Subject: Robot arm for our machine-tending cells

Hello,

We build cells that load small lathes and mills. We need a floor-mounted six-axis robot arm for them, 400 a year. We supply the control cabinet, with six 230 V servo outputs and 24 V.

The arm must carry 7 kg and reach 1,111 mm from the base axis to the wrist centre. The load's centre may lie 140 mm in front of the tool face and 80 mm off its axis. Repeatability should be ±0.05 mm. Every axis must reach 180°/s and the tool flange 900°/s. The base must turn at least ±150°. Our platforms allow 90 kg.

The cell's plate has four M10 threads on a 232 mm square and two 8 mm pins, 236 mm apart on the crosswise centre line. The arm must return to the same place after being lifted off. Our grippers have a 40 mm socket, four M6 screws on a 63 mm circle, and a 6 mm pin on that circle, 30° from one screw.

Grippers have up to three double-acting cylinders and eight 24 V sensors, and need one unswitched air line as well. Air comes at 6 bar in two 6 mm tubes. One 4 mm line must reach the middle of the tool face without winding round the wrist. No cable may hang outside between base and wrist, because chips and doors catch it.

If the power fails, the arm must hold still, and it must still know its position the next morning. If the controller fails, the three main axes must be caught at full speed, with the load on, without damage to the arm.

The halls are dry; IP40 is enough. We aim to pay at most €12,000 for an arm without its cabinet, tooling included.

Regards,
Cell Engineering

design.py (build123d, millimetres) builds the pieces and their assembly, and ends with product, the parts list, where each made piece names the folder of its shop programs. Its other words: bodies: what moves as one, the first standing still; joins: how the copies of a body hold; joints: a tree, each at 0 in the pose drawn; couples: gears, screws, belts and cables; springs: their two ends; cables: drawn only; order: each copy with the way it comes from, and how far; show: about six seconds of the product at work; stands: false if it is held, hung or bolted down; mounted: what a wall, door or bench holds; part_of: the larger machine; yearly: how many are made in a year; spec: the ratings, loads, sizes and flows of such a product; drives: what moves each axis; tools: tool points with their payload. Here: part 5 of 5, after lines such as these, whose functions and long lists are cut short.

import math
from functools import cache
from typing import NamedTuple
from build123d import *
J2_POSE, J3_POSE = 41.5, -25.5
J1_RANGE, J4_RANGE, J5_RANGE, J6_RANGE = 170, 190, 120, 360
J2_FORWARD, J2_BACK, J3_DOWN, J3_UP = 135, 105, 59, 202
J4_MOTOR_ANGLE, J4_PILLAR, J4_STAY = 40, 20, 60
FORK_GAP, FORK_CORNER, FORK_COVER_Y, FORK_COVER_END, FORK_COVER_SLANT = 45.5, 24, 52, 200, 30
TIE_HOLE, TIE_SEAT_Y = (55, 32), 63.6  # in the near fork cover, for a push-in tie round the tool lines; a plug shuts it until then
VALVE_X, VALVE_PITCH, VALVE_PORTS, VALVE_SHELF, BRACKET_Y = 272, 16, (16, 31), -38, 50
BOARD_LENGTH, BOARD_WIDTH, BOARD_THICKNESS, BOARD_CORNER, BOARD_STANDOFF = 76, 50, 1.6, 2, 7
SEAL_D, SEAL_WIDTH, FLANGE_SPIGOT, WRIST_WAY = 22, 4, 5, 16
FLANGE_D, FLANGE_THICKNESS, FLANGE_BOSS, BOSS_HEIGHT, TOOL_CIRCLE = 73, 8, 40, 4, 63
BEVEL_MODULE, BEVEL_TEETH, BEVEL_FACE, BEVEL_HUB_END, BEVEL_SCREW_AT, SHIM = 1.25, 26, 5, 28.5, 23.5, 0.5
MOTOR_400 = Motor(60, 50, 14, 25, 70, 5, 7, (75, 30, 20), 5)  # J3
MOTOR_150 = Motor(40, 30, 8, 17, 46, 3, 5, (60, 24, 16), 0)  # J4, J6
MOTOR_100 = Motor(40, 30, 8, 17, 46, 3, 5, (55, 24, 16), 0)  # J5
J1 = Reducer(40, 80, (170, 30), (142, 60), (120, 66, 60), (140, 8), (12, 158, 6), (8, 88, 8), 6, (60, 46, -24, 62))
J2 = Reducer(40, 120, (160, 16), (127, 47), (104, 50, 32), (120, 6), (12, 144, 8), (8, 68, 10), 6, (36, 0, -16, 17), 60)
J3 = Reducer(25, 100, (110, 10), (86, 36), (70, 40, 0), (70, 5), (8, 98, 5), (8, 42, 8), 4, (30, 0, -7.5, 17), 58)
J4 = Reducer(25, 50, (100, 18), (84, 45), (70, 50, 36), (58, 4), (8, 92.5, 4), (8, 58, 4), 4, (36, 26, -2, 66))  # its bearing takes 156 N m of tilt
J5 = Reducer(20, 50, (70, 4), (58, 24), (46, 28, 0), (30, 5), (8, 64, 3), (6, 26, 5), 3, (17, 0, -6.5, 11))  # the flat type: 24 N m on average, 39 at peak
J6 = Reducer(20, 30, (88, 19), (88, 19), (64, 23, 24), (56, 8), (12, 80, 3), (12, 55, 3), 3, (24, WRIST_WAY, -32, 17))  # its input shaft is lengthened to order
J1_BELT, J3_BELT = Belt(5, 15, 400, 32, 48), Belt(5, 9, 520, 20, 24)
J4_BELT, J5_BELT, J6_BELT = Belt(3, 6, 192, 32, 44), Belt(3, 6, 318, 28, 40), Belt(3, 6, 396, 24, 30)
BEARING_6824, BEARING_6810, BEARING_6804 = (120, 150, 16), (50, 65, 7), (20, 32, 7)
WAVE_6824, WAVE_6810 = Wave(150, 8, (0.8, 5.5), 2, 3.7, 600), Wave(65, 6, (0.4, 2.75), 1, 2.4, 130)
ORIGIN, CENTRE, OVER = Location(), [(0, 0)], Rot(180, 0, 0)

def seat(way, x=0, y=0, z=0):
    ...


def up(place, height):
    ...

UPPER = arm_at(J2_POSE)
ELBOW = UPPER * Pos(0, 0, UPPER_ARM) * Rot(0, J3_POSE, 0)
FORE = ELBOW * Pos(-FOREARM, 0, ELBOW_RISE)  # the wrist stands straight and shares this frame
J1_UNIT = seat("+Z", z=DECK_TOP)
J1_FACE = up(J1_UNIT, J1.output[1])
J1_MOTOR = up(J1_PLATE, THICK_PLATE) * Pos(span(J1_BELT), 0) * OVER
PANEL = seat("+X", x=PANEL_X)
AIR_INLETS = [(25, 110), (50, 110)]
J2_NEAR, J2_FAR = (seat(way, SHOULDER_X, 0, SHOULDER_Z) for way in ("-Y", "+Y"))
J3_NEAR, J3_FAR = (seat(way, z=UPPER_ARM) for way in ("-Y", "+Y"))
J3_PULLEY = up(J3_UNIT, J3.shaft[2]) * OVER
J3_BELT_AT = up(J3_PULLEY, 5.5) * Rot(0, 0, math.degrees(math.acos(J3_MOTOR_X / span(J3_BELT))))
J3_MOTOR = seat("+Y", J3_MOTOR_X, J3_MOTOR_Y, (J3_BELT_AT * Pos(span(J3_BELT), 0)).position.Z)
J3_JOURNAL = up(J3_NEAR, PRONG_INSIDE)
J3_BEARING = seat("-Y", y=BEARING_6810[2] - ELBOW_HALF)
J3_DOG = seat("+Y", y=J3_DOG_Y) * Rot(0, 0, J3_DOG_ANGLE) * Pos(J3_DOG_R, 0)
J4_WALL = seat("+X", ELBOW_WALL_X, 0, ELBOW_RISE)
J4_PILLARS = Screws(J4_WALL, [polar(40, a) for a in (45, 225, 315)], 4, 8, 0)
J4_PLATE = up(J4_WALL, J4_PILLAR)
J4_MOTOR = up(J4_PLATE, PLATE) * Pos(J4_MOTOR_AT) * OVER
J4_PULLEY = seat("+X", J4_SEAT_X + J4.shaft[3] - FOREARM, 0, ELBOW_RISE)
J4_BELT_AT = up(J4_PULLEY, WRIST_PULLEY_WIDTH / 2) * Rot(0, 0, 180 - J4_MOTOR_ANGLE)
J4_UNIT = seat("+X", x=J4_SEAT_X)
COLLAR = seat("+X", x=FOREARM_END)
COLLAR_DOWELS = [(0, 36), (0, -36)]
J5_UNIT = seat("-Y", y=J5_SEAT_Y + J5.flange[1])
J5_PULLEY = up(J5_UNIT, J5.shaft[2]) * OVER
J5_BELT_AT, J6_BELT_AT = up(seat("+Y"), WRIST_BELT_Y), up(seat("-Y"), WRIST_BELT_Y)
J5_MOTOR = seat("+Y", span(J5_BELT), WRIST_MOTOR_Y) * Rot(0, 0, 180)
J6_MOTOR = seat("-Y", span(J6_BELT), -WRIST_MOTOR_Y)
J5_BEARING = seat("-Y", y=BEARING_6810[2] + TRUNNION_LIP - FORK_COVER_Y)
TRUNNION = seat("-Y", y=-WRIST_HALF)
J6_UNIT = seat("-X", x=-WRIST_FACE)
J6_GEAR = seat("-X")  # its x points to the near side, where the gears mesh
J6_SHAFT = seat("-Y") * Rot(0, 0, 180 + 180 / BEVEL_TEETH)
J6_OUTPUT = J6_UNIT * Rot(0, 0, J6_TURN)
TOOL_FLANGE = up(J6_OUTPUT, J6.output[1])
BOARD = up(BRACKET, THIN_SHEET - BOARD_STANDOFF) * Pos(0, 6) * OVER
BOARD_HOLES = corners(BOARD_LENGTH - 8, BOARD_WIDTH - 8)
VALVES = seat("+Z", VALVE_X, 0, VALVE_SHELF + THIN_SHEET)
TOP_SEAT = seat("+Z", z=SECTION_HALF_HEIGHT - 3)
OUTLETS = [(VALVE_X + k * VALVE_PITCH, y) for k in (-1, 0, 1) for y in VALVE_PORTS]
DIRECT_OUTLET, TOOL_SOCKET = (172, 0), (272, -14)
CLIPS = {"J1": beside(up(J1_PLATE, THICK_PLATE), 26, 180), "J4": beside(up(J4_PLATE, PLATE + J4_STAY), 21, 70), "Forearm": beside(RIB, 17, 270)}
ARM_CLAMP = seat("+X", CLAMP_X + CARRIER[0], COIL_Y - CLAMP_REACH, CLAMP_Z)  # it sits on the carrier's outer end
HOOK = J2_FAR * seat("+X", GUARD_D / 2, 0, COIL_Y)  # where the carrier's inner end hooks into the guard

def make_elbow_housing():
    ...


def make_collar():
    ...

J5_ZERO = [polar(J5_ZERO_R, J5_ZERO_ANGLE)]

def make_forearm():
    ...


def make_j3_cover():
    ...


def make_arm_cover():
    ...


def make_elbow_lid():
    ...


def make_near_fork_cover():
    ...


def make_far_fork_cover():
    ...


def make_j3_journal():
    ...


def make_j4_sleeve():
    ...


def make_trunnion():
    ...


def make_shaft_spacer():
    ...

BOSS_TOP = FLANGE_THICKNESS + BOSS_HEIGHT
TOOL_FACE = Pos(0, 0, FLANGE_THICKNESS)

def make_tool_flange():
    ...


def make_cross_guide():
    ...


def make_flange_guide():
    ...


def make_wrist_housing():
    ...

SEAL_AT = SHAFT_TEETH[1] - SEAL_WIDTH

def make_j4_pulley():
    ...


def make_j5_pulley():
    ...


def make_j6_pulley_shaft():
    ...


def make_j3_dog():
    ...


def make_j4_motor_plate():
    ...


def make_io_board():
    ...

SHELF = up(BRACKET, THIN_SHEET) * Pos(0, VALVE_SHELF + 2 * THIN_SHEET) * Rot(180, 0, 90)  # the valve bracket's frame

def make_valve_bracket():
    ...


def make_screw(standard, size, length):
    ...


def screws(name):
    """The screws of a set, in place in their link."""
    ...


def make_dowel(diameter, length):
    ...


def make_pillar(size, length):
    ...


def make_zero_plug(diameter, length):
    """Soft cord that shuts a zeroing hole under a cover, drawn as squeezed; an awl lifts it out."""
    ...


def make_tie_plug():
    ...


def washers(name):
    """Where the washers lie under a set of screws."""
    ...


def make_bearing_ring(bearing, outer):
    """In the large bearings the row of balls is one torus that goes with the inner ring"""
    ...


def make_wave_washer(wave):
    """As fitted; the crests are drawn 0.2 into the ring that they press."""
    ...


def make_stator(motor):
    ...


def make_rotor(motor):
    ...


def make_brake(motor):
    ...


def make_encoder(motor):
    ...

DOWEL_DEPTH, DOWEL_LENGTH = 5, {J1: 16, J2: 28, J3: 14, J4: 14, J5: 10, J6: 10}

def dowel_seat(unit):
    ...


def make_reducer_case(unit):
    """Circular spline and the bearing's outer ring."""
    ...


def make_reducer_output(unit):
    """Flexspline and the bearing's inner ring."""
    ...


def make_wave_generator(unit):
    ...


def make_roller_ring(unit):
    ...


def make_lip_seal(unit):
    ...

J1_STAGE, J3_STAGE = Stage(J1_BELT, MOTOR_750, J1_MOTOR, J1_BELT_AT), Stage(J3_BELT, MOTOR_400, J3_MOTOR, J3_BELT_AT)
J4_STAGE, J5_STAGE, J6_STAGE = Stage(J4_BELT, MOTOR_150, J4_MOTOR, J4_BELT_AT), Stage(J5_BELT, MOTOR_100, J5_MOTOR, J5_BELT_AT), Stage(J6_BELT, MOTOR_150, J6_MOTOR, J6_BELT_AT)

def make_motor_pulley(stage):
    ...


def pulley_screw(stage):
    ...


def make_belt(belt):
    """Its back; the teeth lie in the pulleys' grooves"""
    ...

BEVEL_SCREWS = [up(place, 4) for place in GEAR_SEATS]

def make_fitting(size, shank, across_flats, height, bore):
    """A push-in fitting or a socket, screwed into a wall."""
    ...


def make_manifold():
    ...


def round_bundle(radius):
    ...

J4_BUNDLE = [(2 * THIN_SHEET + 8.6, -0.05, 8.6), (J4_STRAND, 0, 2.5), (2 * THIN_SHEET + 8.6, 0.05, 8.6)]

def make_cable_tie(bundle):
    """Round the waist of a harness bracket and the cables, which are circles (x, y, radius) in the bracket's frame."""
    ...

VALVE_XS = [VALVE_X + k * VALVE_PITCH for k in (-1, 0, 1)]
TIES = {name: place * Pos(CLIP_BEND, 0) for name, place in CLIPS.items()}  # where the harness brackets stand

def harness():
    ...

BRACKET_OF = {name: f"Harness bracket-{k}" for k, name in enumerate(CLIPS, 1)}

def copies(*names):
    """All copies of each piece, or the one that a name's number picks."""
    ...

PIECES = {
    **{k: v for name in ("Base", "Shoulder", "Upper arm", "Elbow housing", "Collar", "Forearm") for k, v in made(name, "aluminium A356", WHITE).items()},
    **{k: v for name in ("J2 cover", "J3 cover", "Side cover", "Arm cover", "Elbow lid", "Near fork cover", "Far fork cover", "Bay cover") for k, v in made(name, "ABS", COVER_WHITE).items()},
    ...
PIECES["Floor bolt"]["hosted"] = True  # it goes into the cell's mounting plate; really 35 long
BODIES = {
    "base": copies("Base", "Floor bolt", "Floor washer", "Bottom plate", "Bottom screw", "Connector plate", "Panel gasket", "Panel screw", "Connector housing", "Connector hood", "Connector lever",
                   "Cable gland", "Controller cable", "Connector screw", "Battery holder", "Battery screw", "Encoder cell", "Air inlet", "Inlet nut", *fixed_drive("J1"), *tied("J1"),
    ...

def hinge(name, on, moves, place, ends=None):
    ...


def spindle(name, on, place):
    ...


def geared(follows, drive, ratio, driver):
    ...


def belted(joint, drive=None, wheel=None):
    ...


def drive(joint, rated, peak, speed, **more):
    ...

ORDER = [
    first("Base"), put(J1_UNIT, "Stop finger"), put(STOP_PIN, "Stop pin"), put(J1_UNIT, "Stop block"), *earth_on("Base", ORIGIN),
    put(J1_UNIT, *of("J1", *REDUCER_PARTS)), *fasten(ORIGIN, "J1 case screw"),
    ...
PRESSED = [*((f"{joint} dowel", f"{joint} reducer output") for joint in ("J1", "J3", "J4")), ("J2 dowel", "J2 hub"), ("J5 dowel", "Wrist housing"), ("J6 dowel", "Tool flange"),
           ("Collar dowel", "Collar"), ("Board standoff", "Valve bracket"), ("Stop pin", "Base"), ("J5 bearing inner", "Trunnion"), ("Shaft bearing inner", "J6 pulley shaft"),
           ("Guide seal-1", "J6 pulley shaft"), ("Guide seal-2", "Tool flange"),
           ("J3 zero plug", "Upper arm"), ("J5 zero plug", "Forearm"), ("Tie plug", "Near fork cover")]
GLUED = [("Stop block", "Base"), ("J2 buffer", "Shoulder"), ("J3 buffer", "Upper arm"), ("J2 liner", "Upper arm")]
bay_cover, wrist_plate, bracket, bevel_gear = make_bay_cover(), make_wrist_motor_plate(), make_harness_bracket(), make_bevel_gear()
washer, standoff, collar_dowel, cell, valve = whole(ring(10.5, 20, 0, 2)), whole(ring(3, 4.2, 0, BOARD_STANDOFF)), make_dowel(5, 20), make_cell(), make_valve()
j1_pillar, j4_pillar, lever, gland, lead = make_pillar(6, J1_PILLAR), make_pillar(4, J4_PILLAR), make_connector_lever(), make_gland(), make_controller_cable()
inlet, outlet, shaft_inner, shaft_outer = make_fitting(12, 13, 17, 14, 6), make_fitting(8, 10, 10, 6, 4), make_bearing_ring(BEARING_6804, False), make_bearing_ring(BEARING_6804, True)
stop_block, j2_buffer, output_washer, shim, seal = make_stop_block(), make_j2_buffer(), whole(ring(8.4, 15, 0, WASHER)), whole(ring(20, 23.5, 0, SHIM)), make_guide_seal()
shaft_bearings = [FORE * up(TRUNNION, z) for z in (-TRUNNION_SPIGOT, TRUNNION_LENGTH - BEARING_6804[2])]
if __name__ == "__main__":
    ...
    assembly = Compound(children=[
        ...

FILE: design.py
        UPPER * J3_MOTOR * make_encoder(MOTOR_400),  # J3 encoder-1
        *[UPPER * screw for screw in screws("J3 motor screw")],  # J3 motor screw
        UPPER * J3_MOTOR * make_motor_pulley(J3_STAGE),  # J3 motor pulley-1
        UPPER * pulley_screw(J3_STAGE),  # J3 set screw-1
        UPPER * J3_BELT_AT * make_belt(J3_BELT),  # J3 belt-1
        *[UPPER * screw for screw in screws("J3 plate screw")],  # J3 plate screw
        UPPER * J3_JOURNAL * make_j3_journal(),  # J3 journal-1
        *[UPPER * screw for screw in screws("J3 journal screw")],  # J3 journal screw
        UPPER * make_j3_cover(),  # J3 cover-1
        *[UPPER * screw for screw in screws("J3 cover screw")],  # J3 cover screw
        UPPER * make_arm_cover(),  # Arm cover-1
        *[UPPER * screw for screw in screws("Arm cover screw")],  # Arm cover screw
        ELBOW * make_elbow_housing(),  # Elbow housing-1
        *[ELBOW * screw for screw in screws("J3 output screw")],  # J3 output screw
        *[ELBOW * place * output_washer for place in washers("J3 output screw")],  # J3 output washer
        ELBOW * J3_DOG * make_j3_dog(),  # J3 dog-1
        *[ELBOW * screw for screw in screws("J3 dog screw")],  # J3 dog screw
        *[ELBOW * screw for screw in screws("J4 output screw")],  # J4 output screw
        ELBOW * J3_BEARING * make_bearing_ring(BEARING_6810, False),  # J3 bearing inner-1
        ELBOW * J3_BEARING * make_bearing_ring(BEARING_6810, True),  # J3 bearing outer-1
        ELBOW * J3_BEARING * make_wave_washer(WAVE_6810),  # J3 wave washer-1
        ELBOW * J4_PULLEY * make_j4_pulley(),  # J4 pulley-1
        *[ELBOW * screw for screw in screws("J4 pulley screw")],  # J4 pulley screw
        *[ELBOW * J4_WALL * Pos(p) * j4_pillar for p in J4_PILLARS.points],  # J4 pillar
        ELBOW * J4_PLATE * make_j4_motor_plate(),  # J4 motor plate-1
        ELBOW * J4_MOTOR * make_stator(MOTOR_150),  # J4 stator-1
        ELBOW * J4_MOTOR * make_rotor(MOTOR_150),  # J4 rotor-1
        ELBOW * J4_MOTOR * make_brake(MOTOR_150),  # J4 brake-1
        ELBOW * J4_MOTOR * make_encoder(MOTOR_150),  # J4 encoder-1
        *[ELBOW * screw for screw in screws("J4 motor screw")],  # J4 motor screw
        ELBOW * J4_MOTOR * make_motor_pulley(J4_STAGE),  # J4 motor pulley-1
        ELBOW * pulley_screw(J4_STAGE),  # J4 set screw-1
        ELBOW * J4_BELT_AT * make_belt(J4_BELT),  # J4 belt-1
        *[ELBOW * screw for screw in screws("J4 plate screw")],  # J4 plate screw
        ELBOW * up(CLIPS["J4"], -J4_STAY) * make_pillar(4, J4_STAY),  # J4 stay-1
        ELBOW * TIES["J4"] * bracket,  # Harness bracket-2
        *[ELBOW * screw for screw in screws("J4 bracket screw")],  # J4 bracket screw
        ELBOW * TIES["J4"] * make_cable_tie(J4_BUNDLE),  # J4 cable tie-1
        ELBOW * make_elbow_lid(),  # Elbow lid-1
        *[ELBOW * screw for screw in screws("Elbow lid screw")],  # Elbow lid screw
        FORE * make_collar(),  # Collar-1
        FORE * J4_UNIT * make_reducer_case(J4),  # J4 reducer case-1
        FORE * J4_UNIT * make_reducer_output(J4),  # J4 reducer output-1
        FORE * J4_UNIT * make_wave_generator(J4),  # J4 wave generator-1
        FORE * J4_UNIT * make_roller_ring(J4),  # J4 roller ring-1
        FORE * J4_UNIT * make_lip_seal(J4),  # J4 lip seal-1
        FORE * J4_UNIT * dowel_seat(J4) * make_dowel(J4.dowel, DOWEL_LENGTH[J4]),  # J4 dowel-1
        *[FORE * screw for screw in screws("J4 case screw")],  # J4 case screw
        FORE * COLLAR * OVER * make_j4_sleeve(),  # J4 sleeve-1
        *[FORE * screw for screw in screws("J4 sleeve screw")],  # J4 sleeve screw
        *[FORE * screw for screw in screws("Collar screw")],  # Collar screw
        *[FORE * COLLAR * Pos(*p, -10) * collar_dowel for p in COLLAR_DOWELS],  # Collar dowel
        FORE * make_forearm(),  # Forearm-1
        FORE * seat("-Y", y=0.5 - FORK_COVER_Y) * Pos(J5_ZERO[0]) * make_zero_plug(4, 8),  # J5 zero plug-1
        FORE * TIES["Forearm"] * bracket,  # Harness bracket-3
        *[FORE * screw for screw in screws("Forearm bracket screw")],  # Forearm bracket screw
        FORE * TIES["Forearm"] * make_cable_tie(round_bundle(8.6)),  # Forearm cable tie-1
        FORE * SHELF * make_valve_bracket(),  # Valve bracket-1
        *[FORE * screw for screw in screws("Bracket screw")],  # Bracket screw
        *[FORE * BOARD * Pos(*p, -BOARD_STANDOFF) * standoff for p in BOARD_HOLES],  # Board standoff
        FORE * BOARD * make_io_board(),  # IO board-1
        *[FORE * screw for screw in screws("Board screw")],  # Board screw
        FORE * VALVES * make_manifold(),  # Valve manifold-1
        *[FORE * VALVES * Pos(x - VALVE_X, 0) * valve for x in VALVE_XS],  # Solenoid valve

        *[FORE * screw for screw in screws("Manifold screw")],  # Manifold screw
        *[FORE * TOP_SEAT * Pos(p) * outlet for p in OUTLETS],  # Air outlet
        FORE * TOP_SEAT * Pos(DIRECT_OUTLET) * make_fitting(12, 10, 14, 7, 6),  # Direct outlet-1
        FORE * TOP_SEAT * Pos(TOOL_SOCKET) * make_fitting(12, 10, 16, 6, 8),  # Tool socket-1
        FORE * J5_UNIT * make_reducer_case(J5),  # J5 reducer case-1
        FORE * J5_UNIT * make_reducer_output(J5),  # J5 reducer output-1
        FORE * J5_UNIT * make_wave_generator(J5),  # J5 wave generator-1
        FORE * J5_UNIT * make_roller_ring(J5),  # J5 roller ring-1
        FORE * J5_UNIT * make_lip_seal(J5),  # J5 lip seal-1
        FORE * J5_UNIT * dowel_seat(J5) * make_dowel(J5.dowel, DOWEL_LENGTH[J5]),  # J5 dowel-1
        *[FORE * screw for screw in screws("J5 case screw")],  # J5 case screw
        FORE * J5_PULLEY * make_j5_pulley(),  # J5 pulley-1
        *[FORE * screw for screw in screws("J5 pulley screw")],  # J5 pulley screw
        FORE * J5_MOTOR * wrist_plate,  # Wrist motor plate-1
        FORE * J5_MOTOR * make_stator(MOTOR_100),  # J5 stator-1
        FORE * J5_MOTOR * make_rotor(MOTOR_100),  # J5 rotor-1
        FORE * J5_MOTOR * make_brake(MOTOR_100),  # J5 brake-1
        FORE * J5_MOTOR * make_encoder(MOTOR_100),  # J5 encoder-1
        *[FORE * screw for screw in screws("J5 motor screw")],  # J5 motor screw
        FORE * J5_MOTOR * make_motor_pulley(J5_STAGE),  # J5 motor pulley-1
        FORE * pulley_screw(J5_STAGE),  # J5 set screw-1
        FORE * J5_BELT_AT * make_belt(J5_BELT),  # J5 belt-1
        *[FORE * screw for screw in screws("J5 plate screw")],  # J5 plate screw
        FORE * J6_MOTOR * wrist_plate,  # Wrist motor plate-2
        FORE * J6_MOTOR * make_stator(MOTOR_150),  # J6 stator-1
        FORE * J6_MOTOR * make_rotor(MOTOR_150),  # J6 rotor-1
        FORE * J6_MOTOR * make_brake(MOTOR_150),  # J6 brake-1
        FORE * J6_MOTOR * make_encoder(MOTOR_150),  # J6 encoder-1
        *[FORE * screw for screw in screws("J6 motor screw")],  # J6 motor screw
        FORE * J6_MOTOR * make_motor_pulley(J6_STAGE),  # J6 motor pulley-1
        FORE * pulley_screw(J6_STAGE),  # J6 set screw-1
        FORE * J6_BELT_AT * make_belt(J6_BELT),  # J6 belt-1
        *[FORE * screw for screw in screws("J6 plate screw")],  # J6 plate screw
        FORE * J5_BEARING * make_bearing_ring(BEARING_6810, False),  # J5 bearing inner-1
        FORE * J5_BEARING * make_bearing_ring(BEARING_6810, True),  # J5 bearing outer-1
        FORE * J5_BEARING * make_wave_washer(WAVE_6810),  # J5 wave washer-1
        FORE * make_near_fork_cover(),  # Near fork cover-1
        FORE * seat("-Y", TIE_HOLE[0], -TIE_SEAT_Y, TIE_HOLE[1]) * make_tie_plug(),  # Tie plug-1
        FORE * make_far_fork_cover(),  # Far fork cover-1
        FORE * bay_cover,  # Bay cover-1
        FORE * OVER * bay_cover,  # Bay cover-2
        *[FORE * screw for screw in screws("Near fork cover screw")],  # Near fork cover screw
        *[FORE * screw for screw in screws("Far fork cover screw")],  # Far fork cover screw
        *[FORE * screw for screw in screws("Near bay cover screw")],  # Near bay cover screw
        *[FORE * screw for screw in screws("Far bay cover screw")],  # Far bay cover screw
        FORE * make_wrist_housing(),  # Wrist housing-1
        *[FORE * screw for screw in screws("J5 output screw")],  # J5 output screw
        FORE * TRUNNION * make_trunnion(),  # Trunnion-1
        *[FORE * screw for screw in screws("Trunnion screw")],  # Trunnion screw
        *[place * shaft_inner for place in shaft_bearings],  # Shaft bearing inner
        *[place * shaft_outer for place in shaft_bearings],  # Shaft bearing outer
        FORE * TRUNNION * make_shaft_spacer(),  # Shaft spacer-1
        FORE * J6_SHAFT * make_j6_pulley_shaft(),  # J6 pulley shaft-1
        *[FORE * up(frame, BEVEL_HUB_END) * shim for frame in (J6_SHAFT, J6_GEAR)],  # Gear shim
        FORE * J6_SHAFT * bevel_gear,  # Driving bevel gear-1
        *[FORE * J6_SHAFT * place * make_screw("ISO4026", 4, 4) for place in BEVEL_SCREWS],  # Driving gear screw
        FORE * J6_GEAR * bevel_gear,  # Driven bevel gear-1
        *[FORE * J6_GEAR * place * make_screw("ISO4026", 4, 4) for place in BEVEL_SCREWS],  # Driven gear screw
        FORE * J6_UNIT * make_reducer_case(J6),  # J6 reducer case-1
        FORE * J6_OUTPUT * make_reducer_output(J6),  # J6 reducer output-1
        FORE * J6_UNIT * make_wave_generator(J6),  # J6 wave generator-1
        FORE * J6_UNIT * make_roller_ring(J6),  # J6 roller ring-1
        FORE * J6_UNIT * make_lip_seal(J6),  # J6 lip seal-1
        FORE * J6_OUTPUT * dowel_seat(J6) * make_dowel(J6.dowel, DOWEL_LENGTH[J6]),  # J6 dowel-1
        *[FORE * screw for screw in screws("J6 case screw")],  # J6 case screw
        FORE * TOOL_FLANGE * make_tool_flange(),  # Tool flange-1
        FORE * seat("-Y") * make_cross_guide(),  # Cross guide-1
        FORE * J6_GEAR * make_flange_guide(),  # Flange guide-1
        *[FORE * screw for screw in screws("Guide screw")],  # Guide screw
        *[FORE * place * seal for place in (up(J6_SHAFT, SEAL_AT), up(TOOL_FLANGE, BOSS_TOP - SEAL_WIDTH))],  # Guide seal
        *[FORE * screw for screw in screws("Tool flange screw")],  # Tool flange screw
    ])

product = {
    "name": "Six-axis industrial arm, 7 kg, 1111 mm",
    "yearly": 400,
    "pieces": PIECES,
    "bodies": BODIES,
    "joins": [*([copy, f"{other}-1", how] for how, pairs in (("press", PRESSED), ("glue", GLUED)) for name, other in pairs for copy in copies(name)),
              *([copy, "Battery holder-1", "snap"] for copy in copies("Encoder cell")), *([f"{name} cable tie-1", BRACKET_OF[name], "tie"] for name in CLIPS)],
    "joints": [
        hinge("J1", "base", "shoulder", J1_FACE, [-J1_RANGE, J1_RANGE]),
        hinge("J2", "shoulder", "upper arm", J2_FAR, [-J2_FORWARD - J2_POSE, J2_BACK - J2_POSE]),
        hinge("J3", "upper arm", "elbow", UPPER * J3_FAR, [-J3_DOWN - J3_POSE, J3_UP - J3_POSE]),
        hinge("J4", "elbow", "forearm", FORE * J4_UNIT, [-J4_RANGE, J4_RANGE]),
        hinge("J5", "forearm", "wrist", FORE * seat("+Y"), [-J5_RANGE, J5_RANGE]),
        hinge("J6", "wrist", "flange", FORE * TOOL_FLANGE, [-J6_RANGE, J6_RANGE]),
        spindle("J1 wave", "base", J1_UNIT), spindle("J1 rotor", "base", J1_MOTOR),
        spindle("J2 rotor", "upper arm", J2_FAR),
        spindle("J3 wave", "upper arm", UPPER * J3_PULLEY), spindle("J3 rotor", "upper arm", UPPER * J3_MOTOR),
        spindle("J4 wave", "elbow", FORE * J4_UNIT), spindle("J4 rotor", "elbow", ELBOW * J4_MOTOR * OVER),
        spindle("J5 wave", "forearm", FORE * J5_PULLEY), spindle("J5 rotor", "forearm", FORE * J5_MOTOR),
        spindle("J6 wave", "wrist", FORE * J6_UNIT), spindle("J6 shaft", "wrist", FORE * TRUNNION), spindle("J6 rotor", "forearm", FORE * J6_MOTOR),
    ],
    "couples": [
        geared("J1 wave", "J1", -J1.ratio, "output"), belted("J1"),
        geared("J2 rotor", "J2", J2.ratio, "case"),
        geared("J3 wave", "J3", -J3.ratio, "output"), belted("J3"),
        geared("J4 wave", "J4", J4.ratio + 1, "case"), belted("J4"),
        geared("J5 wave", "J5", -J5.ratio, "output"), belted("J5"),
        geared("J6 wave", "J6", -J6.ratio, "output"),
        {"follows": "J6 shaft", "drive": "J6 wave", "ratio": -1, "between": copies("Driving bevel gear", "Driven bevel gear")}, belted("J6", "J6 shaft", "J6 pulley shaft"),
    ],
    "springs": [{"copy": "J2 carrier-1", "from": ["shoulder", list(HOOK.position)], "to": ["upper arm", list((UPPER * ARM_CLAMP).position)]}],
    # Rated: motor torque (2.39, 3.18, 1.27, 0.48, 0.32 N m) x ratio (120, 120, 120, 70, 71) x 0.67 to 0.79.
    # J6: (0.48 N m x 1.25 x 0.96 for the belt, less 0.04 N m of seals and bearings) x 0.97 for the mitres x 30 x 0.70 = 10.9 N m, of which 9.5 are rated.
    # Peak: the drives' current limits, within the reducers' repeated peaks. Reducer inputs run at 3300 to 5000 rpm.
    "drives": [drive("J1", 215, 450, 245), drive("J2", 290, 617, 200), drive("J3", 108, 204, 290), drive("J4", 22.5, 56, 550), drive("J5", 18, 34, 545), drive("J6", 9.5, 26, 1000, **{"with": "J5"})],
    "tools": [{"on": "Tool flange-1", "at": list((FORE * TOOL_FLANGE * TOOL_FACE).position), "payload_kg": 7}],
    # Supply: all rails come fused from the controller through the 16B connector. The phases take 18 of its 20 poles of 16 A, and the motors' earths its frame.
    # The brakes and the board's 24 V take 14 of the 17 poles of 10 A. Six encoder pairs, the bus pair and three 5 V pairs, each for two encoders, fill the screened module.
    # The controller's two-channel stop cuts the drives and drops the brakes.
    #   motor phases   one servo drive an axis, 230 V; rated / peak 5.5 / 13 A (J2), 4.3 / 10 A (J1), 2.5 / 7 A (J3), 1.6 / 4.5 A (J4 to J6);
    #                  3 cores and earth of 0.75 (J1, J2), 0.5 (J3) or 0.25 mm2 in each motor's strand
    #   brakes         the controller's brake outputs, 24 V, 0.45 A each at most; 2 cores in each motor's cable
    #   encoders       the controller's 5 V, 0.15 A each, with a serial pair, in each motor's cable; held up by the 3.6 V cells, whose lead joins them at the connector
    #   forearm board  24 V, fused at 1 A, and an RS-485 pair in the bus cable; it switches the three valves and reads the eight inputs of the tool socket,
    #                  whose 24 V pin has a 0.16 A self-resetting fuse of its own
    #   earth          1.5 mm2 from the connector to lugs on its plate and the base, and from lug to lug through shoulder, upper arm, elbow and forearm
    #   air            two 6 mm lines at 6 bar: one to the valves, one straight to an outlet
    # A motor's power and encoder leads, each with a keyed plug, are drawn as one cable to one socket
    "cables": harness(),
    "order": ORDER,
    "show": [
        {"move": {"J1": -60, "J2": -70, "J3": 10, "J5": -45}, "seconds": 1.3},
        {"move": {"J2": -90, "J3": 15, "J5": -32, "J6": 90}, "seconds": 0.6},
        {"move": {"J2": -55, "J3": 20, "J5": -70}, "seconds": 0.6},
        {"move": {"J1": 115, "J4": 90, "J6": -180}, "seconds": 1.5},
        {"move": {"J2": -90, "J3": 15, "J4": 0, "J5": -32}, "seconds": 0.8},
        {"move": {"J1": 0, "J2": 0, "J3": 0, "J5": 0, "J6": 0}, "seconds": 1.5},
    ],
    "stands": False,
    "mounted": copies("Base"),
    "part_of": "robot cell",  # the arm is sold whole; the cell gives only the plate that its floor bolts go into
    "spec": {"grams": 76000, "ip": 40, "mates": [["Tool flange-1", f"PCD {TOOL_CIRCLE}"]],
             "flows": [{"of": "air", "bar": 6, "in": list((PANEL * Pos(AIR_INLETS[1])).position), "out": list((FORE * TOP_SEAT * Pos(DIRECT_OUTLET)).position), "bore": 4}]},
}
